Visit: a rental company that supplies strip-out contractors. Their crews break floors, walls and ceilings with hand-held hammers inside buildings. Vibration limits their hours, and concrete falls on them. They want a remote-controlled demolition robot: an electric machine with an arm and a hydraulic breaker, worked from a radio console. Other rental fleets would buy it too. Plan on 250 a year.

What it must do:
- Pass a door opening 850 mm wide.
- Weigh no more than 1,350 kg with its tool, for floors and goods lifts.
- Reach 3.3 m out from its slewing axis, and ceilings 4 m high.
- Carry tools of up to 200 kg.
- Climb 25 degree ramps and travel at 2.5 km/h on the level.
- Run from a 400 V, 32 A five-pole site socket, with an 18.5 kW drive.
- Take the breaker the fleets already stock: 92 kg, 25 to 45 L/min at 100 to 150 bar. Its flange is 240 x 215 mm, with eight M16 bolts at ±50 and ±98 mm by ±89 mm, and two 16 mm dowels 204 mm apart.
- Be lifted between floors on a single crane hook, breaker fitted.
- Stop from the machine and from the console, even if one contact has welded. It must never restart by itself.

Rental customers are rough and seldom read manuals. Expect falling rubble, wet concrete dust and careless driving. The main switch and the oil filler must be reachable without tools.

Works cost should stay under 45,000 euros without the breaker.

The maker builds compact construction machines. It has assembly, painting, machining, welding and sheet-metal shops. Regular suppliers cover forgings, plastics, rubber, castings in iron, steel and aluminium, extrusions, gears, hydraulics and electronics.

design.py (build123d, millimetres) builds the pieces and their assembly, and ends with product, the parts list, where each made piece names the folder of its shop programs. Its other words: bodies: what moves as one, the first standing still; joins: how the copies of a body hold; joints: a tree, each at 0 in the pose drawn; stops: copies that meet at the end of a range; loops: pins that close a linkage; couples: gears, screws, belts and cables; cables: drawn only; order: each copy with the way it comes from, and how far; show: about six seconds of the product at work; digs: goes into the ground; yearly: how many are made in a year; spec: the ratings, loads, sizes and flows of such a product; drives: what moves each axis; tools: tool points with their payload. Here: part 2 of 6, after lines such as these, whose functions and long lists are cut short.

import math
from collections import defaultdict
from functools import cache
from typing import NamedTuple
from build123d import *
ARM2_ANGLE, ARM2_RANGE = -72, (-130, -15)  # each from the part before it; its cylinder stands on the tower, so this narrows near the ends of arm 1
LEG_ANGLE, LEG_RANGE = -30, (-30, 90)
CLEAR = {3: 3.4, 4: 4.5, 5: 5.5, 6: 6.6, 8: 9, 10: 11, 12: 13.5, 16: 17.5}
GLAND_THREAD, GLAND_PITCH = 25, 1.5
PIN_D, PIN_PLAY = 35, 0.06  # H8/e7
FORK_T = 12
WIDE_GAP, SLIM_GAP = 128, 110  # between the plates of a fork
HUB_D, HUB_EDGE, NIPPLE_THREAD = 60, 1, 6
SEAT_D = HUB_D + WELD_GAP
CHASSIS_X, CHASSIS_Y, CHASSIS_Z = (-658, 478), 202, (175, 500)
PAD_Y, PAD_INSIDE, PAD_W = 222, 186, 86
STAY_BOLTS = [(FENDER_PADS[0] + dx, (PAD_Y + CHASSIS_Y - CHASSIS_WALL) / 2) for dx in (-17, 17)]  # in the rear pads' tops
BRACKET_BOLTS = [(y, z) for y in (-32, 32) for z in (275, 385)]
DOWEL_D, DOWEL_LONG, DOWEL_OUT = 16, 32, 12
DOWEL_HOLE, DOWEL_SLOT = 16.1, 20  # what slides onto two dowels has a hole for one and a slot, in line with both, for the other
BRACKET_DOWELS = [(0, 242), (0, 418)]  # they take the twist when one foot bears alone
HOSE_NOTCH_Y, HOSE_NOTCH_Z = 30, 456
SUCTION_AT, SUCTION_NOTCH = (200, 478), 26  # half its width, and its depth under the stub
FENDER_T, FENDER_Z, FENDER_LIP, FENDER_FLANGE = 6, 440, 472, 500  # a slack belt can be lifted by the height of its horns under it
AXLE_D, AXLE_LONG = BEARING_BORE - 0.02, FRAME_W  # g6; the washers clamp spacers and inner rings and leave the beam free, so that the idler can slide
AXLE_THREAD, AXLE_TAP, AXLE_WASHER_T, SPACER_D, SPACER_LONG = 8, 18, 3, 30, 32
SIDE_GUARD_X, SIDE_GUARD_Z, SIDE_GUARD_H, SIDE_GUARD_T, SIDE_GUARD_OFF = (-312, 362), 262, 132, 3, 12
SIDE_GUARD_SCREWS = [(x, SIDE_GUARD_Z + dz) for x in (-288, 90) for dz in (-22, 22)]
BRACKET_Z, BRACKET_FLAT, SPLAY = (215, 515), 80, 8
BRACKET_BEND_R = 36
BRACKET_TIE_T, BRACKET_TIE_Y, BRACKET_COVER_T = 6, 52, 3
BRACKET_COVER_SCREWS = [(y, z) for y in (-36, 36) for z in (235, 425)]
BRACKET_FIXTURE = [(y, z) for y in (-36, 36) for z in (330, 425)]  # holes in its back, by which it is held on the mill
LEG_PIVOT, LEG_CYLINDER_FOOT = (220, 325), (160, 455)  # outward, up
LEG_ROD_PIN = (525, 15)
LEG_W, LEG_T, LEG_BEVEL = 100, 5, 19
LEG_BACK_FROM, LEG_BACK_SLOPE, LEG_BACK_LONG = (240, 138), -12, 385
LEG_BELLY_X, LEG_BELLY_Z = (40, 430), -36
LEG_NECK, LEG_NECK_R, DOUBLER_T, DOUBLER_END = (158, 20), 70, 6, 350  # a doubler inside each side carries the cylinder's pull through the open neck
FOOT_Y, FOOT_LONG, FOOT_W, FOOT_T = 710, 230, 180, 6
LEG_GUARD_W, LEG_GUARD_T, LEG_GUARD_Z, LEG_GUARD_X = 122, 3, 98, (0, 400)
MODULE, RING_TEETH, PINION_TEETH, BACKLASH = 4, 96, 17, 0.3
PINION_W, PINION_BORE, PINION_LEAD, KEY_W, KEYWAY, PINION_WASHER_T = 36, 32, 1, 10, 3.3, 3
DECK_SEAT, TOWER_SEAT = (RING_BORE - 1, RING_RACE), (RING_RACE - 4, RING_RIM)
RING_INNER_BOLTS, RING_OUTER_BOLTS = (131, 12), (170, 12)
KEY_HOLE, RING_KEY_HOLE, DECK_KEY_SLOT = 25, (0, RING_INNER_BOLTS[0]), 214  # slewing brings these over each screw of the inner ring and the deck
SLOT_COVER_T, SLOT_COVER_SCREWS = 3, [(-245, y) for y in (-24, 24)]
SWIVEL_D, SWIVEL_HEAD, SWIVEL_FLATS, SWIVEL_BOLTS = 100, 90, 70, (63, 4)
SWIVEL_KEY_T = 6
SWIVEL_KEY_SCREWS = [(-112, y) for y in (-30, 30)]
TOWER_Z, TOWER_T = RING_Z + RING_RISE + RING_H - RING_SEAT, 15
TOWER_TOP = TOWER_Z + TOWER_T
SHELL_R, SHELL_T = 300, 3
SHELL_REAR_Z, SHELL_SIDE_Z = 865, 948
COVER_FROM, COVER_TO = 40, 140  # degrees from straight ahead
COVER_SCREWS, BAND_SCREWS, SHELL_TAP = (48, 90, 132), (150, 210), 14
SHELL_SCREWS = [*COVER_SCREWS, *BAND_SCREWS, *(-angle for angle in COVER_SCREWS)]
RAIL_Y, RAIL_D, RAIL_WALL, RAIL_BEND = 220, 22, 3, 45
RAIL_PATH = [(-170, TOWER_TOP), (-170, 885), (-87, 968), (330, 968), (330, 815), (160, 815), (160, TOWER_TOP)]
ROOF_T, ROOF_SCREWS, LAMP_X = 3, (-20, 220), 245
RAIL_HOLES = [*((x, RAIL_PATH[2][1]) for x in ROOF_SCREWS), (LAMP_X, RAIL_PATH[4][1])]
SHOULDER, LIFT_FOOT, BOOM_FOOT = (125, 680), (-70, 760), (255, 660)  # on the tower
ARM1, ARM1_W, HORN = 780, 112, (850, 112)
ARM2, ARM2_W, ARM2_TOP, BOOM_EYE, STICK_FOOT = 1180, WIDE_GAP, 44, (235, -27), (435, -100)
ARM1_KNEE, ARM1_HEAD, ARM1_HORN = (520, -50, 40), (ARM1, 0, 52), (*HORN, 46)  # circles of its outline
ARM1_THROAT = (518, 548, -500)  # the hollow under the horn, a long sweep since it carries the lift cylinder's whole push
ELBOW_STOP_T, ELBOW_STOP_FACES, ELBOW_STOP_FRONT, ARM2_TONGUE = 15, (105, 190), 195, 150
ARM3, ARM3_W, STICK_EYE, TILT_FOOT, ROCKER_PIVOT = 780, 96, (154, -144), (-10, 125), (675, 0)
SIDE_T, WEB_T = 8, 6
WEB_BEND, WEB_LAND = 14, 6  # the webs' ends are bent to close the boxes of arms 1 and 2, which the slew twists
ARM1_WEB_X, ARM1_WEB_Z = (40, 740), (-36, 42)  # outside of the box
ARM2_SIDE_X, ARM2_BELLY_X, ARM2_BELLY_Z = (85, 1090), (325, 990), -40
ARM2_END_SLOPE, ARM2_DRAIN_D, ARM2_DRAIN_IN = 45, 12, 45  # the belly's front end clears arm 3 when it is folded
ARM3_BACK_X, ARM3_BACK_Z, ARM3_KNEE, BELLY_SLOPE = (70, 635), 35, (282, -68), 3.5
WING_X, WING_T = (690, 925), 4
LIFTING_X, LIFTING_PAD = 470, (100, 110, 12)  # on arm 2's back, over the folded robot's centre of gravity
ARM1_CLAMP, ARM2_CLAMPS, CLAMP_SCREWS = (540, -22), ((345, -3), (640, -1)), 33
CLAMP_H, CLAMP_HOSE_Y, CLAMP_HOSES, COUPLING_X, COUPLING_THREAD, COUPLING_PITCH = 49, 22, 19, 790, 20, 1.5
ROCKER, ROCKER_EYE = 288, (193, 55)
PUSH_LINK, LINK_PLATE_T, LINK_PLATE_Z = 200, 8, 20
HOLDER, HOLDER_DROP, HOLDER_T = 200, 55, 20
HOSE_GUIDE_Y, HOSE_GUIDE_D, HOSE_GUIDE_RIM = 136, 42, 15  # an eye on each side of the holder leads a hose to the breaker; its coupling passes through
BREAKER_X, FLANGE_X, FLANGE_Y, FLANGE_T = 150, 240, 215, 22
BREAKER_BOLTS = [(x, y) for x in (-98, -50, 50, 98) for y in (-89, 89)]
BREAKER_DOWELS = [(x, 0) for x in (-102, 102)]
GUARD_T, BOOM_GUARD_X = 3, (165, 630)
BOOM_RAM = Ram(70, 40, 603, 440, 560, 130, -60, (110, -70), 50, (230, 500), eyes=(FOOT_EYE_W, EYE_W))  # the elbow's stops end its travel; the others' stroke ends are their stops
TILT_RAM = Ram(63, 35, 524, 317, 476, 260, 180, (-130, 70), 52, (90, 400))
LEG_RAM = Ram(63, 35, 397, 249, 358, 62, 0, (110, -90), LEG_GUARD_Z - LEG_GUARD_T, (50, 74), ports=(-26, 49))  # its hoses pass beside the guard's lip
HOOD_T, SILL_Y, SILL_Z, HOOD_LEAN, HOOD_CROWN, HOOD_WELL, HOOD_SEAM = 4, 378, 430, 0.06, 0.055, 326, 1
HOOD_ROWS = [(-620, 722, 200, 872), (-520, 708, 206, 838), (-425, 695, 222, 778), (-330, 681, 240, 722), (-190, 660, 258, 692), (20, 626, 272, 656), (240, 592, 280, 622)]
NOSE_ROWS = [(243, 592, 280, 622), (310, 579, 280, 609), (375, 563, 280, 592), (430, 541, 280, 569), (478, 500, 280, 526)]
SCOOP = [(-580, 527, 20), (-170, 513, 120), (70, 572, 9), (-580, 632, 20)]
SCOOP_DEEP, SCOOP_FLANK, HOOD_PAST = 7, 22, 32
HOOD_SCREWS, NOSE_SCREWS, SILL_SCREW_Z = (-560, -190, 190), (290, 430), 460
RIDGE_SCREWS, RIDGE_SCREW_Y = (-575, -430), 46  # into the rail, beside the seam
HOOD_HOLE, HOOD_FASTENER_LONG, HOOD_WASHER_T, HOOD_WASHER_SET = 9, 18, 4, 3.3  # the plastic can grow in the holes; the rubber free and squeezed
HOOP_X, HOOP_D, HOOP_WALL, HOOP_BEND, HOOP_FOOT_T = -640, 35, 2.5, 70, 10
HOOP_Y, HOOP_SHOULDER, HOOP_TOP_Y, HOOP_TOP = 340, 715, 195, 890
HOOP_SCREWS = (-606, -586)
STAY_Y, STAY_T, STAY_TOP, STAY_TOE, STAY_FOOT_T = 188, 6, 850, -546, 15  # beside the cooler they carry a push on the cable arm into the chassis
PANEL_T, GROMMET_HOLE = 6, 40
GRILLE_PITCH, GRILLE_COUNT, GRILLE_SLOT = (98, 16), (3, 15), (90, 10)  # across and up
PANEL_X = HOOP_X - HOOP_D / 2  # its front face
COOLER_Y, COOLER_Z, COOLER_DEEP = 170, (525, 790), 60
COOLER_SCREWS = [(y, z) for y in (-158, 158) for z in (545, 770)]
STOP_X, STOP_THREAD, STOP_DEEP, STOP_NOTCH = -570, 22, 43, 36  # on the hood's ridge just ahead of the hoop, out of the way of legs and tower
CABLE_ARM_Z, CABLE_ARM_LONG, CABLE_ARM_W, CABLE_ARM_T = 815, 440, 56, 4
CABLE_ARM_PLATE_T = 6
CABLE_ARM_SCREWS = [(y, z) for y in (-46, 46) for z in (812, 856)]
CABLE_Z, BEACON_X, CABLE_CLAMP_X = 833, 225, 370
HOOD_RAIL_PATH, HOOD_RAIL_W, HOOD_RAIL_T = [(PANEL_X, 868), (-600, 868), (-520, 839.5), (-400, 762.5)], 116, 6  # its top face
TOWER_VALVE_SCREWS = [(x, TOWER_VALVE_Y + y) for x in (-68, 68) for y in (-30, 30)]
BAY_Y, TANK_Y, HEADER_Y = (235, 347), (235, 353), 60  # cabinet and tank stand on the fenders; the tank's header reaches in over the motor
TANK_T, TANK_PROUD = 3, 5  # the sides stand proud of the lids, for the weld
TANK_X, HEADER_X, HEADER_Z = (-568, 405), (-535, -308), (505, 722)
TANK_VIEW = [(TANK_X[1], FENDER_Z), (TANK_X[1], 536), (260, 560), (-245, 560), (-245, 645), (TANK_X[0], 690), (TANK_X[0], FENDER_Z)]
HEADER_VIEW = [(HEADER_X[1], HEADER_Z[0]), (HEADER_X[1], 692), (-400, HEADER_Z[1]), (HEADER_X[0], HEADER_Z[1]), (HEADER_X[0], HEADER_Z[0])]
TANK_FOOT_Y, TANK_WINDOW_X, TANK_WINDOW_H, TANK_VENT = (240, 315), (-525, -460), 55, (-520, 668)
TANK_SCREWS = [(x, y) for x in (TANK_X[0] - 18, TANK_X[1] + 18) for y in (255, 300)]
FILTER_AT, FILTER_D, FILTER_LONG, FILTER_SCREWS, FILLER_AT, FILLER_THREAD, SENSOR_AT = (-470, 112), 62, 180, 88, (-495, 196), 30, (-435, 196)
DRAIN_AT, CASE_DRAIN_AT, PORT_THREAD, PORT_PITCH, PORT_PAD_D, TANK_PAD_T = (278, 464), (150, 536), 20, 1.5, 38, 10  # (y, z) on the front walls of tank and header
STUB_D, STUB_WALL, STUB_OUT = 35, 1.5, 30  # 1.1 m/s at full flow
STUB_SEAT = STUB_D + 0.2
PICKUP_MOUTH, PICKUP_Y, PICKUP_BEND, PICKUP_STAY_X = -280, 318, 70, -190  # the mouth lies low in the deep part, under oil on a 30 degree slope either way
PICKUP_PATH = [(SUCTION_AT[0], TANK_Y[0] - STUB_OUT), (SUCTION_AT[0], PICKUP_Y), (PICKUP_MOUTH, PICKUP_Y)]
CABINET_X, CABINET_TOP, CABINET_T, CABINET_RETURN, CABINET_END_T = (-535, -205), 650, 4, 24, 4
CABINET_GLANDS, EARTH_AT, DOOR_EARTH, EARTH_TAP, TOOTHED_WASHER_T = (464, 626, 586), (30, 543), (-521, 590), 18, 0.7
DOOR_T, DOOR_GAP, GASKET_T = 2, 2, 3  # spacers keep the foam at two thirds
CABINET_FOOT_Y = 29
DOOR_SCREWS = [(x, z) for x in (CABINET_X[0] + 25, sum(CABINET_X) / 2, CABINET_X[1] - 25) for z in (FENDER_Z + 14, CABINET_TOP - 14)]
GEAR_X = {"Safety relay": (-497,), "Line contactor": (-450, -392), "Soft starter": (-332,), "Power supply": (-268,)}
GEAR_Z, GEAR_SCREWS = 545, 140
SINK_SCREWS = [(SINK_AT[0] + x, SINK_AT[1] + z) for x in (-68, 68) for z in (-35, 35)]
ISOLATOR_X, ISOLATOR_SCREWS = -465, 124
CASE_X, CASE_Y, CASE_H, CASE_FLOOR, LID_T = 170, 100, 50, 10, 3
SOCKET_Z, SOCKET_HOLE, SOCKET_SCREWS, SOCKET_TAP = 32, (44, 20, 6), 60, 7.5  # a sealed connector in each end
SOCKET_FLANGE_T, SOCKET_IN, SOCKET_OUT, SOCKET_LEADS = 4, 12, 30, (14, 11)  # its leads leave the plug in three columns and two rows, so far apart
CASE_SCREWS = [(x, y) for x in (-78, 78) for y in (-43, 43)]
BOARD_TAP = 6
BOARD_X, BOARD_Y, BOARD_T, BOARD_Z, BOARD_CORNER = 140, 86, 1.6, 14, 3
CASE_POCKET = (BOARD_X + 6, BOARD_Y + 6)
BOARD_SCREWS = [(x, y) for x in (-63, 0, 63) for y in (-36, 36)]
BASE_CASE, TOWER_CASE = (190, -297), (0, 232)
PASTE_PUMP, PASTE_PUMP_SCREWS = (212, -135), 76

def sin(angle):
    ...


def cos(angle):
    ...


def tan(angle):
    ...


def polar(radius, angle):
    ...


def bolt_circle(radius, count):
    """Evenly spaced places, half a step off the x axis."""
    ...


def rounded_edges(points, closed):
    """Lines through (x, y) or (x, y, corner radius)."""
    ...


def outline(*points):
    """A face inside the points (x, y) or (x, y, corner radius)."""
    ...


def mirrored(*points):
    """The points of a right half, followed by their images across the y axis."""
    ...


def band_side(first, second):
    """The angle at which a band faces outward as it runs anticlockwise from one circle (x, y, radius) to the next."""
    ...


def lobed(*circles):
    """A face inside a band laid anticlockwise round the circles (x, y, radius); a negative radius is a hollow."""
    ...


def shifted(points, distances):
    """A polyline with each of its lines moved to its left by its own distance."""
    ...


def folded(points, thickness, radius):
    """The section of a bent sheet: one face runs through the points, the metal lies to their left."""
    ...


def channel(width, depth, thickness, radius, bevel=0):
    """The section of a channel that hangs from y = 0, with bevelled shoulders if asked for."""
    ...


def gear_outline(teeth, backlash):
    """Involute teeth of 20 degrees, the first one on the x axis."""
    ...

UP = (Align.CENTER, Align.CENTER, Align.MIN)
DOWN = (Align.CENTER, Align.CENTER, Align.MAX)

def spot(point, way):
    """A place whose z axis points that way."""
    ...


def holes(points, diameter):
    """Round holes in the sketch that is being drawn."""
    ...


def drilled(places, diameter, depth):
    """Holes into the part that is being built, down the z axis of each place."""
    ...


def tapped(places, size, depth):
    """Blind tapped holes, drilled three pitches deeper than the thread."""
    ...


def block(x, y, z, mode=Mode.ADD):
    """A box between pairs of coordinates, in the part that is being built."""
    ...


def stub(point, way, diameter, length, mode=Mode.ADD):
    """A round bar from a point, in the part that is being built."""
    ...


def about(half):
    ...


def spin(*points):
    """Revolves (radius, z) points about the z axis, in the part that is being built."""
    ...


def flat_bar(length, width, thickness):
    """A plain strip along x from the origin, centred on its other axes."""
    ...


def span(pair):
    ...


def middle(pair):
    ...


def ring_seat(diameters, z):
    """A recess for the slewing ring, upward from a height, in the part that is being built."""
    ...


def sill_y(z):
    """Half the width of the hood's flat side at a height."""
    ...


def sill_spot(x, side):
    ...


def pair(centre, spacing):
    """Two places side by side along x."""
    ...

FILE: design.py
def make_wheel_axle():
    with BuildPart() as part:
        Cylinder(AXLE_D / 2, AXLE_LONG, align=UP)
        chamfer(part.edges().filter_by(GeomType.CIRCLE), 1)
        tapped([spot((0, 0, 0), (0, 0, -1)), Pos(0, 0, AXLE_LONG)], AXLE_THREAD, AXLE_TAP)
    return part.part


def make_side_guard():
    """A shallow pan with an arrow-shaped front; z = 0 is its outer face, y = 0 its middle."""
    half, (rear, tip) = SIDE_GUARD_H / 2, SIDE_GUARD_X
    flat = half - 20
    with BuildPart() as part:
        section = folded(mirrored((half, -8), (flat, 0)), SIDE_GUARD_T, 4)
        extrude(Plane.YZ.offset(rear) * section, tip - 55 - rear)
        with BuildSketch():
            add(outline(*((x, y, r) for y, x, r in mirrored((flat - 4, tip - 60, 0), (flat - 4, tip - 36, 10), (8, tip, 10)))))
        extrude(amount=-SIDE_GUARD_T)
        with BuildSketch():
            with Locations(*((x, 0) for x in (150, 210, 270))):  # slots that shed mud
                add(outline((0, -32, 2), (24, -32, 2), (52, 0, 2), (24, 32, 2), (0, 32, 2), (28, 0, 2)))
            with Locations(*((x, z - SIDE_GUARD_Z) for x, z in SIDE_GUARD_SCREWS)):
                Circle(CLEAR[8] / 2)
        extrude(amount=-SIDE_GUARD_T, mode=Mode.SUBTRACT)
    return part.part


# ================================================================ outriggers
def wing_frame(side, splay):
    """Where one leg swings: x outward, y along its pins, about the middle of a bracket that faces +x."""
    return Pos(0, side * BRACKET_FLAT) * Rot(0, 0, side * (90 - splay)) * Pos(-BRACKET_FLAT, 0)


def bracket_plate(splay, outer):
    """One of the two plates of a bracket, whose wings lean forward by the splay."""
    face = WIDE_GAP / 2 + FORK_T if outer else -WIDE_GAP / 2
    wing = lobed((BRACKET_FLAT + 16, BRACKET_Z[0], 0), (*LEG_PIVOT, 50), (*LEG_CYLINDER_FOOT, 46), (BRACKET_FLAT + 16, BRACKET_Z[1], 0))
    root = [(16 * sin(splay), BRACKET_FLAT + 16 * cos(splay)), (0, BRACKET_FLAT)] if splay else [(0, BRACKET_FLAT + 16)]
    line = shifted([(x, -y) for x, y in root] + root[::-1], [-face] * (2 * len(root) - 1))
    with BuildPart() as part:
        extrude(Plane.XY.offset(BRACKET_Z[0]) * folded(line, FORK_T, BRACKET_BEND_R), span(BRACKET_Z))
        for side in (-1, 1):
            plane = Plane(wing_frame(side, splay) * Pos(0, -side * (face - FORK_T / 2)) * Rot(90, 0, 0))
            with BuildSketch(plane):
                add(wing)
                holes([LEG_PIVOT], PIN_D)
                holes([LEG_CYLINDER_FOOT], SEAT_D)
            extrude(amount=FORK_T / 2, both=True)
        with BuildSketch(Plane.YZ.offset(face)):
            if outer:
                with Locations((0, 330)):
                    RectangleRounded(94, 144, 14)  # the key reaches the bolts through this window
                with Locations(*BRACKET_COVER_SCREWS):
                    Circle(4)
            else:
                with Locations(*BRACKET_BOLTS):
                    Circle(CLEAR[16] / 2)
                with Locations(*BRACKET_FIXTURE):
                    Circle(CLEAR[8] / 2)
                with Locations(BRACKET_DOWELS[0]):
                    Circle(DOWEL_HOLE / 2)
                with Locations(BRACKET_DOWELS[1]):
                    SlotOverall(DOWEL_SLOT, DOWEL_HOLE, rotation=90)
                with Locations((0, HOSE_NOTCH_Z + 21)):
                    RectangleRounded(2 * HOSE_NOTCH_Y + 28, 42, 10)
        extrude(amount=-FORK_T, mode=Mode.SUBTRACT)
    return part.part


def make_rear_bracket_back():
    return bracket_plate(0, outer=False)


def make_rear_bracket_face():
    return bracket_plate(0, outer=True)


def make_front_bracket_back():
    return bracket_plate(SPLAY, outer=False)


def make_front_bracket_face():
    return bracket_plate(SPLAY, outer=True)


def make_bracket_tie():
    return flat_bar(WIDE_GAP + FORK_T, 2 * BRACKET_TIE_Y, BRACKET_TIE_T)


def make_bracket_cover():
    with BuildPart() as part:
        with BuildSketch():
            with Locations((0, 330)):
                RectangleRounded(116, 220, 10)
            holes(BRACKET_COVER_SCREWS, CLEAR[8])
        extrude(amount=BRACKET_COVER_T)
    return part.part


LEG_BACK = Pos(LEG_BACK_FROM[0], 0, LEG_BACK_FROM[1]) * Rot(0, -LEG_BACK_SLOPE, 0)  # x runs down the leg's back


def on_leg_back(along, below):
    point = (LEG_BACK * Pos(along, 0, -below)).position
    return point.X, point.Z


def on_foot(outward):
    """A point of the foot's top face, in the leg's own frame."""
    point = Vector(outward - LEG_PIVOT[0], FOOT_T - LEG_PIVOT[1]).rotate(Axis.Z, -LEG_ANGLE)
    return point.X, point.Y


def make_leg():
    """A channel with bevelled shoulders; its back is open near the pivot, where the cylinder swings out."""
    shoulder = LEG_BEVEL + 14
    toe = (on_foot(0), on_foot(1))
    end, foot_way = Vector(on_leg_back(LEG_BACK_LONG, 0)), Vector(toe[1]) - Vector(toe[0])
    down = Vector(on_leg_back(LEG_BACK_LONG, 1)) - end
    landing = end + down * ((Vector(toe[0]) - end).cross(foot_way).Z / down.cross(foot_way).Z)
    with BuildPart() as part:
        extrude(LEG_BACK * (Plane.YZ.offset(-330) * channel(LEG_W, 300, LEG_T, 8, LEG_BEVEL)), LEG_BACK_LONG + 340)
        with BuildSketch(Plane.XZ):
            add(outline((-45, -45, 40), (445, -45, 30), on_foot(FOOT_Y - 90), (landing.X, landing.Y), on_leg_back(LEG_BACK_LONG, -5), on_leg_back(0, -5),
                        (*on_leg_back(0, shoulder + 6), 5), (*LEG_NECK, LEG_NECK_R), (-45, 52, 40)))
            holes([(0, 0), LEG_ROD_PIN], SEAT_D)
        extrude(amount=LEG_W, both=True, mode=Mode.INTERSECT)
    return part.part


def make_leg_doubler():
    """Welded round its edge, from the hub to where the channel has its full depth."""
    (neck_x, neck_z), low = LEG_NECK, LEG_BELLY_Z + 10
    with BuildPart() as part:
        with BuildSketch():
            add(outline((-40, -40, 34), (22, -40, 10), (38, low, 10), (DOUBLER_END, low, 8), (DOUBLER_END, low + 20, 8), (neck_x + 42, neck_z + 22, 30),
                        (neck_x, neck_z - 3, LEG_NECK_R), (-40, 47, 34)))
            holes([(0, 0)], SEAT_D)
        extrude(amount=DOUBLER_T / 2, both=True)
    return part.part


def make_leg_belly():
    return flat_bar(span(LEG_BELLY_X), LEG_W - 2 * LEG_T, LEG_T)


def make_leg_end():
    half = LEG_W / 2 - 2
    with BuildPart() as part:
        with BuildSketch():
            add(outline(*mirrored((half, -62, 3), (half, -LEG_BEVEL - 1, 10), (half - LEG_BEVEL + 1, -2, 10))))
            with Locations((0, -34)):
                SlotOverall(52, 30, mode=Mode.SUBTRACT)  # lashing eye
        extrude(amount=LEG_T)
    return part.part


def make_foot():
    with BuildPart() as part:
        section = folded(mirrored((FOOT_W / 2, 18), (FOOT_W / 2 - 33, 0))[::-1], FOOT_T, 9)
        extrude(Plane.YZ * section, FOOT_LONG / 2, both=True)
        with BuildSketch():
            with GridLocations(FOOT_LONG, 44, 2, 2):
                SlotOverall(28, 10)  # notches that bite on rubble
        extrude(amount=FOOT_T, mode=Mode.SUBTRACT)
    return part.part


def ram_guard(ram, x, width, side_view, bevel=0, lips=()):
    """A channel over a cylinder, in the barrel's frame; `lips` are (length, angle, width) of tabs bent down at its rear and front ends."""
    top = ram.guard_z + GUARD_T
    with BuildPart() as part:
        extrude(Plane.YZ.offset(x[0]) * Pos(0, top) * channel(width, 120, GUARD_T, 4, bevel), span(x))
        extrude(Plane.XZ * outline((x[0], top + 1), *side_view, (x[1], top + 1)), width, both=True, mode=Mode.INTERSECT)
        for end, way, (long, angle, wide) in zip(x, (-1, 1), lips):
            knee = end + way * 10
            points = [(end - way * 5, top), (knee, top), (knee + way * long * cos(angle), top - long * sin(angle))]
            extrude(Plane.XZ * folded(points[::-way], GUARD_T, 4), wide / 2, both=True)
        drilled([(at, 0, top) for at in ram.guard_screws], CLEAR[8], GUARD_T)
    return part.part


def make_leg_guard():
    rear, front = LEG_GUARD_X
    return ram_guard(LEG_RAM, LEG_GUARD_X, LEG_GUARD_W, [(rear, 40, 5), (60, 40, 20), (130, 8, 20), (front - 45, 8, 12), (front, 58)], bevel=20, lips=[(128, 36, 64)])


def make_boom_guard():
    rear, front = BOOM_GUARD_X
    return ram_guard(BOOM_RAM, BOOM_GUARD_X, 94, [(rear, 24, 3), (200, 14, 10), (520, 14, 10), (570, 33, 10), (front, 33, 3)])


def make_tilt_guard():
    return ram_guard(TILT_RAM, (-38, 478), 106, [(-38, 36, 2), (36, 36, 10), (60, 2, 10), (430, 2, 10), (478, 34, 3)], lips=[(48, 80, 90), (20, 45, 90)])


# ================================================================ slew and tower
def make_slew_pinion():
    with BuildPart() as part:
        with BuildSketch() as teeth:
            add(gear_outline(PINION_TEETH, BACKLASH))
            fillet([v for v in teeth.vertices() if math.hypot(v.X, v.Y) < MODULE * (PINION_TEETH / 2 - 1)], MODULE / 2)  # as the hob leaves the roots
            holes([(0, 0)], PINION_BORE)
            Rectangle(PINION_BORE / 2 + KEYWAY, KEY_W, align=(Align.MIN, Align.CENTER), mode=Mode.SUBTRACT)  # DIN 6885 keyway
        extrude(amount=PINION_W)
        Cone(PINION_BORE / 2 + PINION_LEAD, PINION_BORE / 2 - 1, PINION_LEAD + 1, align=UP, mode=Mode.SUBTRACT)  # lead-in
    return part.part


def shell_spots(angles, radius):
    return [spot((*polar(radius, angle), TOWER_Z + TOWER_T / 2), (*polar(1, angle), 0)) for angle in angles]


def make_tower_plate():
    case = [(TOWER_CASE[0] + x, TOWER_CASE[1] + y) for x, y in CASE_SCREWS]
    with BuildPart() as part:
        with BuildSketch(Plane.XY.offset(TOWER_Z)):
            Circle(SHELL_R - SHELL_T)
            holes([(0, 0)], SWIVEL_HEAD + 4)
            holes(bolt_circle(*RING_OUTER_BOLTS), CLEAR[12])
            holes(TOWER_VALVE_SCREWS + SWIVEL_KEY_SCREWS + pair(PASTE_PUMP, PASTE_PUMP_SCREWS), 8)
            holes(case, 5)
            holes(SLOT_COVER_SCREWS, 6)
            holes([RING_KEY_HOLE], KEY_HOLE)
            with Locations((-SHELL_R, 0)):
                SlotCenterToCenter(2 * (SHELL_R - DECK_KEY_SLOT), KEY_HOLE, mode=Mode.SUBTRACT)
        extrude(amount=TOWER_T)
        ring_seat(TOWER_SEAT, TOWER_Z)
        tapped(shell_spots(SHELL_SCREWS, SHELL_R - SHELL_T), 6, SHELL_TAP)
    return part.part


def make_slot_cover():
    """Shuts the key's slot in the tower's plate."""
    with BuildPart() as part:
        with BuildSketch():
            with Locations((-SHELL_R, 0)):
                RectangleRounded(2 * (SHELL_R - DECK_KEY_SLOT + KEY_HOLE), 70, 10)
            Circle(SHELL_R - SHELL_T - 1, mode=Mode.INTERSECT)
            holes(SLOT_COVER_SCREWS, CLEAR[6])
        extrude(amount=SLOT_COVER_T)
    return part.part


def make_tower_cheek():
    with BuildPart() as part:
        with BuildSketch():
            add(lobed((-140, TOWER_TOP, 0), (278, TOWER_TOP, 0), (*BOOM_FOOT, 44), (*LIFT_FOOT, 46)))
            holes([SHOULDER, LIFT_FOOT, BOOM_FOOT], PIN_D)
            with Locations((-10, 665)):
                SlotOverall(130, 70, mode=Mode.SUBTRACT)  # way for the swivel's hoses
        extrude(amount=FORK_T / 2, both=True)
    return part.part


def make_swivel_key():
    """A fork on the flats of the swivel's head, which turns it with the tower."""
    jaw = SWIVEL_FLATS / 2 + 0.3
    with BuildPart() as part:
        with BuildSketch():
            add(outline(*((x, y, r) for y, x, r in mirrored((52, -128, 10), (52, 30, 4), (jaw, 30, 2), (jaw, -50, 4)))))
            holes(SWIVEL_KEY_SCREWS, CLEAR[8])
        extrude(amount=SWIVEL_KEY_T)
    return part.part


def tube(points, diameter, wall, bend):
    """A tube bent in the xy plane."""
    path = Wire(rounded_edges([points[0], *((*p, bend) for p in points[1:-1]), points[-1]], closed=False))
    with BuildPart() as part:
        with BuildSketch(Plane(path @ 0, z_dir=path % 0)):
            Circle(diameter / 2)
            Circle(diameter / 2 - wall, mode=Mode.SUBTRACT)
        sweep(path=path)
    return part.part


def make_tower_rail():
    with BuildPart() as part:
        add(tube(RAIL_PATH, RAIL_D, RAIL_WALL, RAIL_BEND))
        drilled([spot((x, y + RAIL_D, 0), (0, 1, 0)) for x, y in RAIL_HOLES], CLEAR[6], 2 * RAIL_D)
    return part.part


ROOF_Z = RAIL_PATH[2][1] + RAIL_D / 2


def tower_roof(side):
    knee = RAIL_PATH[2][0] - RAIL_D / 2 * tan(22.5)
    with BuildPart() as part:
        with BuildSketch(Plane.XY.offset(ROOF_Z)):
            plan = [(knee + 12, 135), (270, 135, 20), (300, 235, 25), (120, 288, 250), (knee + 45, 296, 30), (knee + 12, 272)]
            add(outline(*((x, side * y, *r) for x, y, *r in plan)))
            holes([(x, side * RAIL_Y) for x in ROOF_SCREWS], CLEAR[6])
        extrude(amount=ROOF_T)
        apron = folded([(knee - 55, ROOF_Z - 55), (knee, ROOF_Z), (knee + 12, ROOF_Z)], ROOF_T, 6)
        extrude(Plane.XZ.offset(-side * 135) * apron, 137, dir=(0, side, 0))
    return part.part


def make_left_roof():
    return tower_roof(1)


def make_right_roof():
    return tower_roof(-1)


def shell(angles, top, screws, cuts=()):
    """A rolled sheet on the rim of the tower's plate. Each cut is an angle and an outline seen from outside, there."""
    with BuildPart() as part:
        wall = outline((SHELL_R - SHELL_T, TOWER_Z - 4), (SHELL_R, TOWER_Z - 4), (SHELL_R, top), (SHELL_R - SHELL_T, top))
        revolve(Rot(0, 0, min(angles)) * (Plane.XZ * wall), Axis.Z, abs(span(angles)))
        for angle, face in cuts:
            extrude(Rot(0, 0, angle) * (Plane.YZ * face), SHELL_R + 1, mode=Mode.SUBTRACT)
        drilled(shell_spots(screws, SHELL_R + 1), CLEAR[6], SHELL_T + 3)
    return part.part


def tower_cover(side):
    sky = SHELL_SIDE_Z + 10
    rear = [(-105, sky), (-105, SHELL_SIDE_Z), (-62, SHELL_SIDE_Z, 60), (60, SHELL_REAR_Z, 60), (105, SHELL_REAR_Z), (105, sky)]
    front = [(-70, sky), (-70, 765), (-22, 792, 40), (18, 800, 12), (22, SHELL_SIDE_Z, 30), (70, SHELL_SIDE_Z), (70, sky)]
    cuts = [(side * angle, outline(*((side * u, *rest) for u, *rest in points))) for angle, points in ((COVER_TO - 18, rear), (COVER_FROM + 9, front))]
    return shell((side * COVER_FROM, side * COVER_TO), SHELL_SIDE_Z, [side * angle for angle in COVER_SCREWS], cuts)


def make_left_tower_cover():
    return tower_cover(1)


def make_right_tower_cover():
    return tower_cover(-1)


def make_tower_band():
    return shell((COVER_TO + 0.3, 360 - COVER_TO - 0.3), SHELL_REAR_Z, BAND_SCREWS)


# ================================================================ arm: flat plates lie in xy, with y as the part's "up"
def clamp_screws(centre, across):
    """The two screws of a hose clamp, across the run of its hoses."""
    return [(centre[0], centre[1] + d) for d in about(across)]


def make_arm_one_side():
    with BuildPart() as part:
        with BuildSketch():
            add(lobed((0, 0, 48), (250, -50, 40), ARM1_KNEE, ARM1_HEAD, ARM1_HORN, ARM1_THROAT))
            holes([(0, 0), (ARM1, 0), HORN], SEAT_D)
            holes(clamp_screws(ARM1_CLAMP, CLAMP_SCREWS), 6)
        extrude(amount=SIDE_T / 2, both=True)
    return part.part


def make_arm_one_web():
    """Lies round the middle of the box. Its bent end meets the other web, whose straight end leaves a land for the weld."""
    end, face = span(ARM1_WEB_X) / 2, span(ARM1_WEB_Z) / 2
    with BuildPart() as part:
        extrude(Plane.XZ * folded([(-end - WEB_LAND, -face), (end, -face), (end, face - WEB_T)], WEB_T, WEB_BEND), ARM1_W / 2 - SIDE_T, both=True)
    return part.part


def make_arm_two_side():
    rear, front = ARM2_SIDE_X
    with BuildPart() as part:
        with BuildSketch():
            add(outline((rear, ARM2_TOP), (195, -90, 30), (455, -166, 80), (660, -46, 150), (front, -46, 10), (front, ARM2_TOP)))
            holes([BOOM_EYE, STICK_FOOT], SEAT_D)
            with Locations((490, 3)):
                SlotOverall(165, 40, mode=Mode.SUBTRACT)  # hand hole
            holes([p for clamp in ARM2_CLAMPS for p in clamp_screws(clamp, CLAMP_SCREWS)], 6)
        extrude(amount=SIDE_T / 2, both=True)
    return part.part


def make_arm_two_back():
    """Its rear end is a tongue between the elbow's stops."""
    (rear, front), half, tongue = ARM2_SIDE_X, (ARM2_W - SIDE_T) / 2, ARM2_W / 2 - SIDE_T - ELBOW_STOP_T
    with BuildPart() as part:
        with BuildSketch():
            add(outline(*((x - rear, y) for y, x in mirrored((tongue, rear), (tongue, ARM2_TONGUE), (half, ARM2_TONGUE), (half, front)))))
        extrude(amount=WEB_T / 2, both=True)
    return part.part


def make_lifting_pad():
    """Carries the ring's pull across arm 2's back into both its sides."""
    with BuildPart() as part:
        with BuildSketch():
            RectangleRounded(*LIFTING_PAD[:2], 15)
        extrude(amount=LIFTING_PAD[2])
    return part.part


def make_elbow_stop():
    """A wedge inside each side of arm 2. With the arm straightened the edge of arm 1's horn lands on its rear face; folded, arm 1's front edge lands on its lower face."""
    radius = ARM1_HEAD[2]
    rear, lower = band_side(ARM1_HEAD, ARM1_HORN) - ARM2_RANGE[1], band_side(ARM1_KNEE, ARM1_HEAD) - ARM2_RANGE[0]
    apex = polar(radius / cos((lower - rear) / 2), (lower + rear) / 2)
    ear, heel = (Vector(polar(radius, side)) + Vector(polar(long, side + turn)) for side, long, turn in zip((rear, lower), ELBOW_STOP_FACES, (90, -90)))
    with BuildPart() as part:
        with BuildSketch():
            add(outline((*apex, 4), (heel.X, heel.Y, 5), (ELBOW_STOP_FRONT, heel.Y + 20, 10), (ELBOW_STOP_FRONT, ARM2_TOP), (ARM2_TONGUE, ARM2_TOP),
                        (ARM2_TONGUE, ARM2_TOP + WEB_T + 2), (ear.X + 22, ear.Y, 15), (ear.X, ear.Y, 5)))
        extrude(amount=ELBOW_STOP_T / 2, both=True)
    return part.part


def make_arm_two_belly():
    """Both ends are bent up to the back. What comes in at the hand holes drains at either end."""
    (rear, front), rise = ARM2_BELLY_X, ARM2_TOP - WEB_T * cos(ARM2_END_SLOPE) - ARM2_BELLY_Z
    line = [(rear, ARM2_TOP), (rear, ARM2_BELLY_Z), (front, ARM2_BELLY_Z), (front + rise / tan(ARM2_END_SLOPE), ARM2_BELLY_Z + rise)]
    with BuildPart() as part:
        extrude(Plane.XZ * folded(line, WEB_T, WEB_BEND), ARM2_W / 2 - SIDE_T, both=True)
        drilled([(x, 0, ARM2_BELLY_Z + WEB_T) for x in (rear + ARM2_DRAIN_IN, front - ARM2_DRAIN_IN)], ARM2_DRAIN_D, WEB_T)
    return part.part

def make_elbow_fork():
    with BuildPart() as part:
        with BuildSketch():
            add(lobed((0, 0, 50), (182, -40, 12), (184, 24, 12)))
            add(outline((170, 12), (BOOM_EYE[0] + 30, 12, 11), (BOOM_EYE[0] + 30, 36, 11), (170, 36)))  # a finger over the cylinder's boss
            holes([(0, 0)], PIN_D)
            add(outline((122, 18, 8), (176, -34, 8), (176, 18, 8)), mode=Mode.SUBTRACT)  # plug weld
        extrude(amount=FORK_T / 2, both=True)
    return part.part


def make_wrist_fork():
    with BuildPart() as part:
        with BuildSketch():
            add(lobed((0, 0, 50), (-228, 24, 12), (-228, -26, 12)))
            holes([(0, 0)], PIN_D)
            with Locations((-168, -1)):
                RectangleRounded(92, 38, 10, mode=Mode.SUBTRACT)  # plug weld
        extrude(amount=FORK_T / 2, both=True)
    return part.part


def make_hose_wing():
    """Keeps falling concrete off the hoses; it stands out along y from the arm's side."""
    with BuildPart() as part:
        extrude(Plane.YZ * folded([(0, 0), (42, 0), (70, -20)], WING_T, 6), span(WING_X) / 2, both=True)
    return part.part


def make_coupling_bracket():
    with BuildPart() as part:
        with BuildSketch():
            add(outline((0, -17), (CLAMP_HOSE_Y + 18, -17, 12), (CLAMP_HOSE_Y + 18, 17, 12), (0, 17)))
            holes([(CLAMP_HOSE_Y, 0)], COUPLING_THREAD)
        extrude(amount=SIDE_T)
    return part.part


def make_arm_three_side():
    with BuildPart() as part:
        with BuildSketch():
            add(lobed((0, 0, 47), (*STICK_EYE, 44), (335, -192, -120), (ARM3, 0, 43), (175, 165, -120), (*TILT_FOOT, 43)))
            holes([(0, 0), (ARM3, 0), ROCKER_PIVOT, STICK_EYE, TILT_FOOT], SEAT_D)
        extrude(amount=SIDE_T / 2, both=True)
    return part.part


def make_arm_three_back():
    return flat_bar(span(ARM3_BACK_X), ARM3_W - 2 * SIDE_T, WEB_T)


def make_arm_three_belly():
    with BuildPart() as part:
        end = (ARM3_BACK_X[1], ARM3_KNEE[1] + (ARM3_BACK_X[1] - ARM3_KNEE[0]) * tan(BELLY_SLOPE))
        extrude(Plane.XZ * folded([(205, -128), ARM3_KNEE, end], WEB_T, 12), ARM3_W / 2 - SIDE_T, both=True)
    return part.part


def make_rocker():
    with BuildPart() as part:
        with BuildSketch():
            add(lobed((0, 0, 38), (135, -140, -150), (ROCKER, 0, 38), (150, -88, 195)))
            holes([(0, 0), (ROCKER, 0)], PIN_D)
            holes([ROCKER_EYE], SEAT_D)
        extrude(amount=FORK_T / 2, both=True)
    return part.part


LINK_PLATE_FROM = math.sqrt((HUB_D / 2) ** 2 - (LINK_PLATE_Z - LINK_PLATE_T / 2) ** 2)  # where its inner edge meets the hub


def make_link_plate():
    near, far = LINK_PLATE_FROM, PUSH_LINK - LINK_PLATE_FROM
    with BuildPart() as part:
        with BuildSketch():
            add(outline(*((x, y, r) for y, x, r in mirrored((45, near, 0), (45, near + 22, 15), (36, near + 50, 15), (36, far, 0)))))
        extrude(amount=LINK_PLATE_T / 2, both=True)
    return part.part


def make_holder_ear():
    with BuildPart() as part:
        with BuildSketch():
            foot = [(BREAKER_X + x, -HOLDER_DROP, 0) for x in about(FLANGE_X / 2 - 8)]
            add(lobed((0, 0, 38), *foot, (HOLDER, 0, 38), (HOLDER / 2, 165, -150)))
            holes([(0, 0), (HOLDER, 0)], PIN_D)
        extrude(amount=FORK_T / 2, both=True)
    return part.part


def make_holder_plate():
    with BuildPart() as part:
        with BuildSketch() as plan:
            RectangleRounded(FLANGE_X, FLANGE_Y, 15)
            SlotCenterToCenter(2 * HOSE_GUIDE_Y, HOSE_GUIDE_D + 2 * HOSE_GUIDE_RIM, rotation=90)
            fillet([corner for corner in plan.vertices() if abs(corner.X) < HOSE_GUIDE_D and abs(corner.Y) < FLANGE_Y / 2 + 1], 15)
            holes([(0, y) for y in about(HOSE_GUIDE_Y)], HOSE_GUIDE_D)
            holes(BREAKER_BOLTS, 16)
        extrude(amount=HOLDER_T)
        drilled([(x, y, HOLDER_T) for x, y in BREAKER_DOWELS], DOWEL_D, HOLDER_T)
    return part.part


# ================================================================ hood
def evened(rows, count):
    """Rows at even steps of x, on smooth curves through the given ones, which run straight on for a step past both ends."""
    def slope(k, column):
        a, b = rows[max(k - 1, 0)], rows[min(k + 1, len(rows) - 1)]
        return (b[column] - a[column]) / (b[0] - a[0])

    def beyond(k, run):
        return [value + run * slope(k, c) for c, value in enumerate(rows[k])]

    even = []
    for x in (rows[0][0] + (rows[-1][0] - rows[0][0]) * i / count for i in range(count + 1)):
        k = max(k for k in range(len(rows) - 1) if rows[k][0] <= x)
        a, b, run = rows[k], rows[k + 1], rows[k + 1][0] - rows[k][0]
        t = (x - a[0]) / run
        even.append([a[c] + (b[c] - a[c]) * t * t * (3 - 2 * t) + run * t * (1 - t) * (slope(k, c) * (1 - t) - slope(k + 1, c) * t) for c in range(len(a))])
    step = even[1][0] - even[0][0]
    return [beyond(0, -step), *even, beyond(len(rows) - 1, step)]


def hood_line(row, start=0):
    """Half the outline across the hood at one row, from the sill to the middle."""
    _, shoulder, top_y, top_z = row
    return [(sill_y(SILL_Z - start), SILL_Z - start), (sill_y(shoulder), shoulder), (top_y, top_z), (0, top_z + HOOD_CROWN * top_y)]


def hood_body(rows, wall=0, past=0, whole=False):
    """The solid under the left half of the skin (or under all of it), less a wall; it runs `past` the sill and the seam."""
    rows = evened(rows, 2 * len(rows))
    lines, sections = [hood_line(row, past) for row in rows], []
    for k, row in enumerate(rows):
        before, after = max(k - 1, 0), min(k + 1, len(rows) - 1)
        run, walls = rows[after][0] - rows[before][0], []
        for i in range(3):  # the wall is measured square to a skin that slopes along x
            across = (Vector(*lines[k][i + 1]) - Vector(*lines[k][i])).normalized()
            rise = sum(across.cross(Vector(*lines[after][j]) - Vector(*lines[before][j])).Z for j in (i, i + 1)) / 2
            walls.append(wall * math.hypot(1, rise / run))
        sill, shoulder, top, ridge = shifted(lines[k], walls)
        half = [(sill[0] + HOOD_LEAN * (sill[1] - SILL_Z + past), SILL_Z - past), (*shoulder, 36 - wall), (*top, 70 - wall)]
        crest = (-past * (not whole), ridge[1] + HOOD_CROWN * (ridge[0] + past * (not whole)))
        points = [*half, (*crest, 600 - wall), *mirrored(*half)[3:]] if whole else [*half, crest, (-past, SILL_Z - past)]
        sections.append((Plane.YZ.offset(row[0]) * outline(*points)).outer_wire())
    return Solid.make_loft(sections)


def scoop(wall):
    """The long recess in the hood's left side, with a wall round it."""
    plane = Plane((0, SILL_Y, SILL_Z), x_dir=(1, 0, 0), z_dir=(0, -1, -HOOD_LEAN))
    rings = []
    for depth in (-2, SCOOP_DEEP + wall):
        points = [(x, z - SILL_Z) for x, z, _ in SCOOP]
        grow = (SCOOP_DEEP - depth) / tan(SCOOP_FLANK) + wall / sin(SCOOP_FLANK)
        corners = shifted([points[-1], *points, points[0]], [-grow] * (len(points) + 1))[1:-1]
        rings.append((plane.offset(depth) * outline(*((*p, r + grow) for p, (_, _, r) in zip(corners, SCOOP)))).outer_wire())
    return Solid.make_loft(rings, ruled=True)


def hood_room():
    return hood_body(HOOD_ROWS, HOOD_T, HOOD_PAST) - scoop(HOOD_T)


def nose_room():
    return hood_body(NOSE_ROWS, HOOD_T, HOOD_PAST, whole=True)


def ridge_spot(x, side, rise=0):
    """A place over the top face of the hood's rail, square to it."""
    (x0, z0), (x1, z1) = next((a, b) for a, b in zip(HOOD_RAIL_PATH, HOOD_RAIL_PATH[1:]) if x < b[0])
    slope = (z1 - z0) / (x1 - x0)
    return spot((x, side * RIDGE_SCREW_Y, z0 + slope * (x - x0)), (-slope, 0, 1)) * Pos(0, 0, rise)


STOP_NOTCH_X = round(ridge_spot(STOP_X, 0, HOOD_WASHER_SET + HOOD_T / 2).position.X)


@cache
def make_left_hood():
    with BuildPart() as part:
        add(hood_body(HOOD_ROWS))
        block((HOOD_ROWS[0][0], HOOD_ROWS[-1][0]), (HOOD_SEAM, 1000), (0, 1000), Mode.INTERSECT)
        add(scoop(0), mode=Mode.SUBTRACT)
        add(hood_room(), mode=Mode.SUBTRACT)
        stub((0, 0, 0), (0, 0, 1), 2 * HOOD_WELL, 1000, Mode.SUBTRACT)
        stub((STOP_NOTCH_X, 0, 0), (0, 0, 1), STOP_NOTCH, 1000, Mode.SUBTRACT)
        drilled([sill_spot(x, 1) for x in HOOD_SCREWS], HOOD_HOLE, HOOD_T + 1)
        drilled([ridge_spot(x, 1, 10) for x in RIDGE_SCREWS], HOOD_HOLE, 10)
    return part.part


def make_right_hood():
    with BuildPart() as part:
        add(make_left_hood().mirror(Plane.XZ))
    return part.part


def make_nose_cover():
    with BuildPart() as part:
        add(hood_body(NOSE_ROWS, whole=True))
        block((NOSE_ROWS[0][0], NOSE_ROWS[-1][0]), about(1000), (0, 1000), Mode.INTERSECT)
        add(nose_room(), mode=Mode.SUBTRACT)
        stub((0, 0, 0), (0, 0, 1), 2 * HOOD_WELL, 1000, Mode.SUBTRACT)
        drilled([sill_spot(x, side) for x in NOSE_SCREWS for side in (-1, 1)], HOOD_HOLE, HOOD_T + 1)
    return part.part


# ================================================================ rear frame: plates are drawn as (y, z)
HOOP_PATH = mirrored((HOOP_Y, FENDER_Z + HOOP_FOOT_T), (HOOP_Y, HOOP_SHOULDER), (HOOP_TOP_Y, HOOP_TOP))


def make_hoop():
    return tube(HOOP_PATH, HOOP_D, HOOP_WALL, HOOP_BEND)


def make_hoop_foot():
    with BuildPart() as part:
        with BuildSketch():
            add(outline((PANEL_X, -21, 4), (-574, -21, 8), (-574, 21, 8), (PANEL_X, 21, 4)))
            holes([(x, 0) for x in HOOP_SCREWS], CLEAR[6])
            holes([(HOOP_X, 0)], 8.5)  # vents the tube
        extrude(amount=HOOP_FOOT_T)
    return part.part


def make_frame_stay():
    """A gusset from the panel down to its foot on the chassis."""
    low, toe = CHASSIS_Z[1] + STAY_FOOT_T, STAY_TOE - 7
    with BuildPart() as part:
        with BuildSketch():
            add(outline((PANEL_X, low), (toe, low), (toe, low + 20, 20), (PANEL_X + 14, STAY_TOP, 6), (PANEL_X, STAY_TOP)))
        extrude(amount=STAY_T / 2, both=True)
    return part.part


def make_stay_foot():
    """y = 0 is the line of its screws, which lies toward +y of the stay."""
    line = STAY_BOLTS[0][1]
    inner, outer = STAY_Y - 12 - line, PAD_Y - 1 - line
    with BuildPart() as part:
        with BuildSketch():
            add(outline((PANEL_X, inner), (STAY_TOE, inner, 5), (STAY_TOE, outer, 5), (PANEL_X, outer)))
            holes([(x, 0) for x, _ in STAY_BOLTS], CLEAR[12])
        extrude(amount=STAY_FOOT_T / 2, both=True)
    return part.part


def make_rear_panel():
    low, notch = FENDER_Z + 10, CHASSIS_Z[1] + 4
    with BuildPart() as part:
        with BuildSketch():
            add(outline(*mirrored((PAD_Y + 8, notch, 6), (PAD_Y + 8, low, 4), (HOOP_Y + 4, low, 4),
                                  (HOOP_Y + 4, HOOP_SHOULDER + 2, HOOP_BEND), (HOOP_TOP_Y + 2, HOOP_TOP + 4, HOOP_BEND))))
            with Locations((0, middle(COOLER_Z))):
                with GridLocations(*GRILLE_PITCH, *GRILLE_COUNT):
                    SlotOverall(*GRILLE_SLOT, mode=Mode.SUBTRACT)
            holes(COOLER_SCREWS, CLEAR[8])
            holes(CABLE_ARM_SCREWS, 6)
            holes([(0, CABLE_Z)], GROMMET_HOLE)
        extrude(amount=PANEL_T)
    return part.part


def make_hood_rail():
    """Lies close under the seam; both halves of the hood are screwed down on it, and the stop button stands on it between them."""
    with BuildPart() as part:
        extrude(Plane.XZ * folded(HOOD_RAIL_PATH[::-1], HOOD_RAIL_T, 12), HOOD_RAIL_W / 2, both=True)
        drilled([ridge_spot(x, side) for x in RIDGE_SCREWS for side in (-1, 1)], 6, HOOD_RAIL_T)
        drilled([ridge_spot(STOP_X, 0)], STOP_THREAD + 0.3, HOOD_RAIL_T)
    return part.part


def make_cable_arm_plate():
    with BuildPart() as part:
        with BuildSketch():
            with Locations((0, 836)):
                RectangleRounded(120, 76, 8)
            holes(CABLE_ARM_SCREWS, CLEAR[6])
            holes([(0, CABLE_Z)], GROMMET_HOLE)
        extrude(amount=CABLE_ARM_PLATE_T)
    return part.part


def make_cable_arm():
    """A trough along x, open at the top, in which the mains cable lies."""
    with BuildPart() as part:
        extrude(Plane.YZ * Rot(0, 0, 180) * channel(CABLE_ARM_W, 70, CABLE_ARM_T, 4), CABLE_ARM_LONG)
        with BuildSketch(Plane.XZ):
            add(outline((0, -1), (CABLE_ARM_LONG, -1), (CABLE_ARM_LONG, 24, 4), (330, 50, 60), (150, 46, 100), (0, 54)))
            with Locations((185, 27), (290, 28)):
                SlotOverall(50, 12, mode=Mode.SUBTRACT)  # for straps
        extrude(amount=CABLE_ARM_W, both=True, mode=Mode.INTERSECT)
        drilled([(x, 0, CABLE_ARM_T) for x, _ in pair((BEACON_X, 0), 70)], CLEAR[5], CABLE_ARM_T)
        drilled([(BEACON_X, 0, CABLE_ARM_T)], 12.5, CABLE_ARM_T)
        drilled([(CABLE_CLAMP_X, y, CABLE_ARM_T) for y in about(15)], 4, CABLE_ARM_T)
    return part.part


# ================================================================ tank, 24 litres: oil returns into the header, leaves it at the rear and runs forward to the pipe's mouth
DRAIN, CASE_DRAIN = (Pos(x, *at) * Plane.YZ.location for x, at in ((TANK_X[1], DRAIN_AT), (HEADER_X[1], CASE_DRAIN_AT)))


def tank_face(view):
    return outline(*shifted(view, [-TANK_PROUD] * (len(view) - 1)))


def tank_pan(view, near, far):
    """A floor between two values of y, and the side at the far one."""
    floor, way = view[0][1], 1 if far > near else -1
    with BuildPart() as part:
        extrude(Plane.YZ * folded([(near, floor), (far, floor), (far, 800)][::way], TANK_T, 3), 800, both=True)
        extrude(Plane.XZ * tank_face(view), 800, both=True, mode=Mode.INTERSECT)
    return part.part


def tank_lid(view, near, far):
    """The top and both ends, between a side at the near y and the pan's side at the far one."""
    floor = view[0][1] + TANK_T
    inside = far - math.copysign(TANK_T, far - near)
    with BuildPart() as part:
        extrude(Plane.XZ.offset(-(near + inside) / 2) * folded([(x, max(z, floor)) for x, z in view], TANK_T, 4), abs(inside - near) / 2, both=True)
        with Locations(Pos(0, inside, floor) * Rot(45, 0, 0)):
            Box(2000, 3, 3, mode=Mode.SUBTRACT)  # its corners clear the pan's bend
    return part.part


def make_tank_pan():
    """Its floor runs on as two feet."""
    with BuildPart() as part:
        add(tank_pan(TANK_VIEW, *TANK_Y))
        block((TANK_X[0] - 30, TANK_X[1] + 30), TANK_FOOT_Y, (FENDER_Z, FENDER_Z + TANK_T))
        drilled([(x, y, FENDER_Z + TANK_T) for x, y in TANK_SCREWS], CLEAR[6], TANK_T)
    return part.part


def make_tank_lid():
    with BuildPart() as part:
        add(tank_lid(TANK_VIEW, TANK_Y[0] + TANK_T, TANK_Y[1]))
        drilled([DRAIN], PORT_THREAD + 2, TANK_T)
    return part.part


def make_header_pan():
    with BuildPart() as part:
        add(tank_pan(HEADER_VIEW, TANK_Y[0], HEADER_Y))
    return part.part


def make_header_lid():
    with BuildPart() as part:
        add(tank_lid(HEADER_VIEW, TANK_Y[0], HEADER_Y))
        for point, diameter in ((FILTER_AT, FILTER_D + 1), (FILLER_AT, FILLER_THREAD + 2), (SENSOR_AT, PORT_THREAD + 2)):
            drilled([(*point, HEADER_Z[1])], diameter, TANK_T)
        drilled([CASE_DRAIN], PORT_THREAD + 2, TANK_T)
    return part.part


def make_tank_side():
    """Closes both, and is the baffle between them: oil leaves the header low down, air at the top."""
    with BuildPart() as part:
        with BuildSketch():
            add([tank_face(TANK_VIEW), tank_face(HEADER_VIEW)])
            with Locations((0, FENDER_Z)):
                Rectangle(2000, 2 * TANK_T, mode=Mode.SUBTRACT)
            with Locations((middle(TANK_WINDOW_X), HEADER_Z[0] + TANK_T + TANK_WINDOW_H / 2)):
                RectangleRounded(span(TANK_WINDOW_X), TANK_WINDOW_H, 8, mode=Mode.SUBTRACT)
            holes([TANK_VENT], 16)
            holes([SUCTION_AT], STUB_SEAT)
        extrude(amount=TANK_T)
    return part.part


def make_filter_pad():
    """Welded tight round its edge and in its bores, so that the lid shuts the filter's screw holes."""
    rear, front = pair(FILTER_AT, FILTER_SCREWS)
    with BuildPart() as part:
        with BuildSketch():
            add(lobed((*rear, 9), (*FILTER_AT, 41), (*front, 9), (*SENSOR_AT, 20), (*FILLER_AT, 28)))
            holes([FILTER_AT], FILTER_D + 1)
            holes([rear, front], 6)
            holes([FILLER_AT], FILLER_THREAD)
            holes([SENSOR_AT], PORT_THREAD)
        extrude(amount=TANK_PAD_T)
    return part.part


def make_port_pad():
    return ring(PORT_PAD_D, PORT_THREAD, TANK_PAD_T)


def make_suction_stub():
    """It runs on inside the tank, back to the deep part."""
    return tube(PICKUP_PATH, STUB_D, STUB_WALL, PICKUP_BEND)


def make_pickup_stay():
    """Stands across the tank from its side, and cradles the pipe's free end."""
    side, radius = TANK_Y[0] + TANK_T - PICKUP_Y, STUB_D / 2
    with BuildPart() as part:
        with BuildSketch():
            add(outline(*((x, y) for y, x in mirrored((25, side), (radius + 3, -4)))))
            Circle(STUB_SEAT / 2, mode=Mode.SUBTRACT)
        extrude(amount=TANK_T)
    return part.part


# ================================================================ cabinet, about the middle of its bay
CABINET_BACK, CABINET_FRONT = span(BAY_Y) / 2, -span(BAY_Y) / 2


def gear_screws(x):
    return [(x, GEAR_Z + dz) for dz in about(GEAR_SCREWS / 2)]


def make_cabinet_shell():
    low, high = FENDER_Z, CABINET_TOP
    points = [(CABINET_FRONT, low + CABINET_RETURN), (CABINET_FRONT, low), (CABINET_BACK, low), (CABINET_BACK, high), (CABINET_FRONT, high), (CABINET_FRONT, high - CABINET_RETURN)]
    with BuildPart() as part:
        extrude(Plane.YZ.offset(CABINET_X[0]) * folded(points, CABINET_T, 4), span(CABINET_X))
        drilled([spot((x, CABINET_FRONT, z), (0, -1, 0)) for x, z in DOOR_SCREWS], 4, CABINET_T)
        screws = [p for xs in GEAR_X.values() for x in xs for p in gear_screws(x)] + SINK_SCREWS
        drilled([spot((x, CABINET_BACK, z), (0, 1, 0)) for x, z in screws], 4, CABINET_T)
        drilled([(x, y, high) for x, y in pair((ISOLATOR_X, 0), ISOLATOR_SCREWS)], 4, CABINET_T)
        drilled([(ISOLATOR_X, 0, high)], 44, CABINET_T)
    return part.part


def make_cabinet_end():
    """An end wall on x = 0, with a foot toward +x."""
    with BuildPart() as part:
        section = folded([(0, CABINET_TOP), (0, FENDER_Z), (34, FENDER_Z)], CABINET_END_T, 4)
        extrude(Plane.XZ * section, CABINET_BACK, both=True)
        drilled([spot((CABINET_END_T, 0, z), (1, 0, 0)) for z in CABINET_GLANDS], GLAND_THREAD, CABINET_END_T)
        drilled([spot((CABINET_END_T, *EARTH_AT), (1, 0, 0))], 6, CABINET_END_T)  # earth stud, on bare steel
        drilled([(22, y, FENDER_Z + CABINET_END_T) for y in about(CABINET_FOOT_Y)], CLEAR[6], CABINET_END_T)
    return part.part


def make_cabinet_door():
    with BuildPart() as part:
        with BuildSketch():
            with Locations((middle(CABINET_X), middle((FENDER_Z, CABINET_TOP)))):
                RectangleRounded(span(CABINET_X) + 2 * CABINET_END_T, CABINET_TOP - FENDER_Z - 4, 4)
            holes(DOOR_SCREWS, CLEAR[4])
            holes([DOOR_EARTH], CLEAR[6])  # earth stud, on bare steel
        extrude(amount=DOOR_T)
    return part.part


# ================================================================ control modules
def socket_spot(way):
    """On one end of a case: z points out of it and y up."""
    return Plane((way * CASE_X / 2, 0, SOCKET_Z), x_dir=(0, way, 0), z_dir=(way, 0, 0)).location


def make_module_case():
    with BuildPart() as part:
        with BuildSketch():
            RectangleRounded(CASE_X, CASE_Y, 8)
            holes(CASE_SCREWS, CLEAR[5])
        extrude(amount=CASE_H)
        with BuildSketch(Plane.XY.offset(CASE_FLOOR)):
            RectangleRounded(*CASE_POCKET, 7)
        extrude(amount=CASE_H, mode=Mode.SUBTRACT)
        tapped([(x, y, CASE_FLOOR) for x, y in BOARD_SCREWS], 3, BOARD_TAP)
        for way in (-1, 1):
            with BuildSketch(Plane(socket_spot(way))):
                RectangleRounded(*SOCKET_HOLE)
            extrude(amount=-SOCKET_IN, mode=Mode.SUBTRACT)
            tapped([socket_spot(way) * Pos(x, 0, 0) for x in about(SOCKET_SCREWS / 2)], 4, SOCKET_TAP)
    return part.part


def make_module_lid():
    with BuildPart() as part:
        with BuildSketch():
            RectangleRounded(CASE_X, CASE_Y, 8)
            holes(CASE_SCREWS, CLEAR[5])
        extrude(amount=LID_T)
    return part.part


def make_valve_board():
    with BuildPart() as part:
        with BuildSketch():
            RectangleRounded(BOARD_X, BOARD_Y, BOARD_CORNER)
            holes(BOARD_SCREWS, 3.2)
        extrude(amount=BOARD_T)
    return part.part


# ================================================================ standard parts
HEADS = {  # across and high
    "ISO4017": {8: (13, 5.3), 10: (16, 6.4), 12: (18, 7.5), 16: (24, 10)},
    "ISO4762": {3: (5.5, 3), 4: (7, 4), 5: (8.5, 5), 6: (10, 6), 8: (13, 8), 10: (16, 10), 12: (18, 12), 16: (24, 16)},
    "ISO7380": {4: (7.6, 2.2), 5: (9.5, 2.75), 6: (10.5, 3.3), 8: (14, 4.4), 10: (17.5, 5.5)},
}
SCREWS = {  # all but the earth studs go in with medium thread locker; M10 and over are of class 10.9
    "Pin bolt": ("ISO4017", 12, 30), "Breaker bolt": ("ISO4017", 16, 40), "Tensioner bolt": ("ISO4017", 10, 20), "Pinion bolt": ("ISO4017", 8, 16),
    "Bracket screw": ("ISO4762", 16, 35), "Track frame screw": ("ISO4762", 12, 55), "Ring screw": ("ISO4762", 12, 50),
    "Deck screw": ("ISO4762", 12, 35), "Slew motor screw": ("ISO4762", 12, 30), "Sprocket screw": ("ISO4762", 10, 35),
    "Drive screw": ("ISO4762", 10, 40), "Flange screw": ("ISO4762", 10, 25), "Mounting screw": ("ISO4762", 8, 20), "Foot screw": ("ISO4762", 6, 10), "Hoop screw": ("ISO4762", 6, 16),
    "Clamp screw": ("ISO4762", 6, 55), "Flange cap screw": ("ISO4762", 6, 12), "Case screw": ("ISO4762", 5, 60), "Earth screw": ("ISO4762", 6, 16),
    "Saddle screw": ("ISO4762", 4, 30), "Gear screw": ("ISO4762", 4, 8), "Socket screw": ("ISO4762", 4, 10), "Board screw": ("ISO4762", 3, 10),
    "Guard screw": ("ISO7380", 8, 12), "Side guard screw": ("ISO7380", 8, 20), "Rail screw": ("ISO7380", 6, 35),
    "Cover screw": ("ISO7380", 6, 12), "Small cover screw": ("ISO7380", 5, 10), "Door screw": ("ISO7380", 4, 8),
    "Fender screw": ("ISO7380", 10, 20), "Axle screw": ("ISO7380", 8, 16), "Cooler screw": ("ISO7380", 8, 16),
}


def make_screw(standard, size, length):
    across, high = HEADS[standard][size]
    with BuildPart() as part:
        if standard == "ISO4017":
            with BuildSketch():
                RegularPolygon(across / 2, 6, major_radius=False)
            extrude(amount=high)
        else:
            if standard == "ISO4762":
                spin((0, 0), (across / 2, 0), (across / 2, high * 0.9), (across * 0.45, high), (0, high))
            else:
                spin((0, 0), (across / 2, 0), (across / 2, high * 0.2), (across * 0.4, high * 0.65), (across * 0.22, high), (0, high))
            with BuildSketch(Plane.XY.offset(high)):
                RegularPolygon(size * (0.4 if standard == "ISO4762" else 0.3), 6, major_radius=False)
            extrude(amount=-high * 0.55, mode=Mode.SUBTRACT)
        Cylinder(size / 2, length, align=DOWN)
    return part.part


def ring(outside, bore, length):
    with BuildPart() as part:
        Cylinder(outside / 2, length, align=UP)
        Cylinder(bore / 2, length, align=UP, mode=Mode.SUBTRACT)
    return part.part
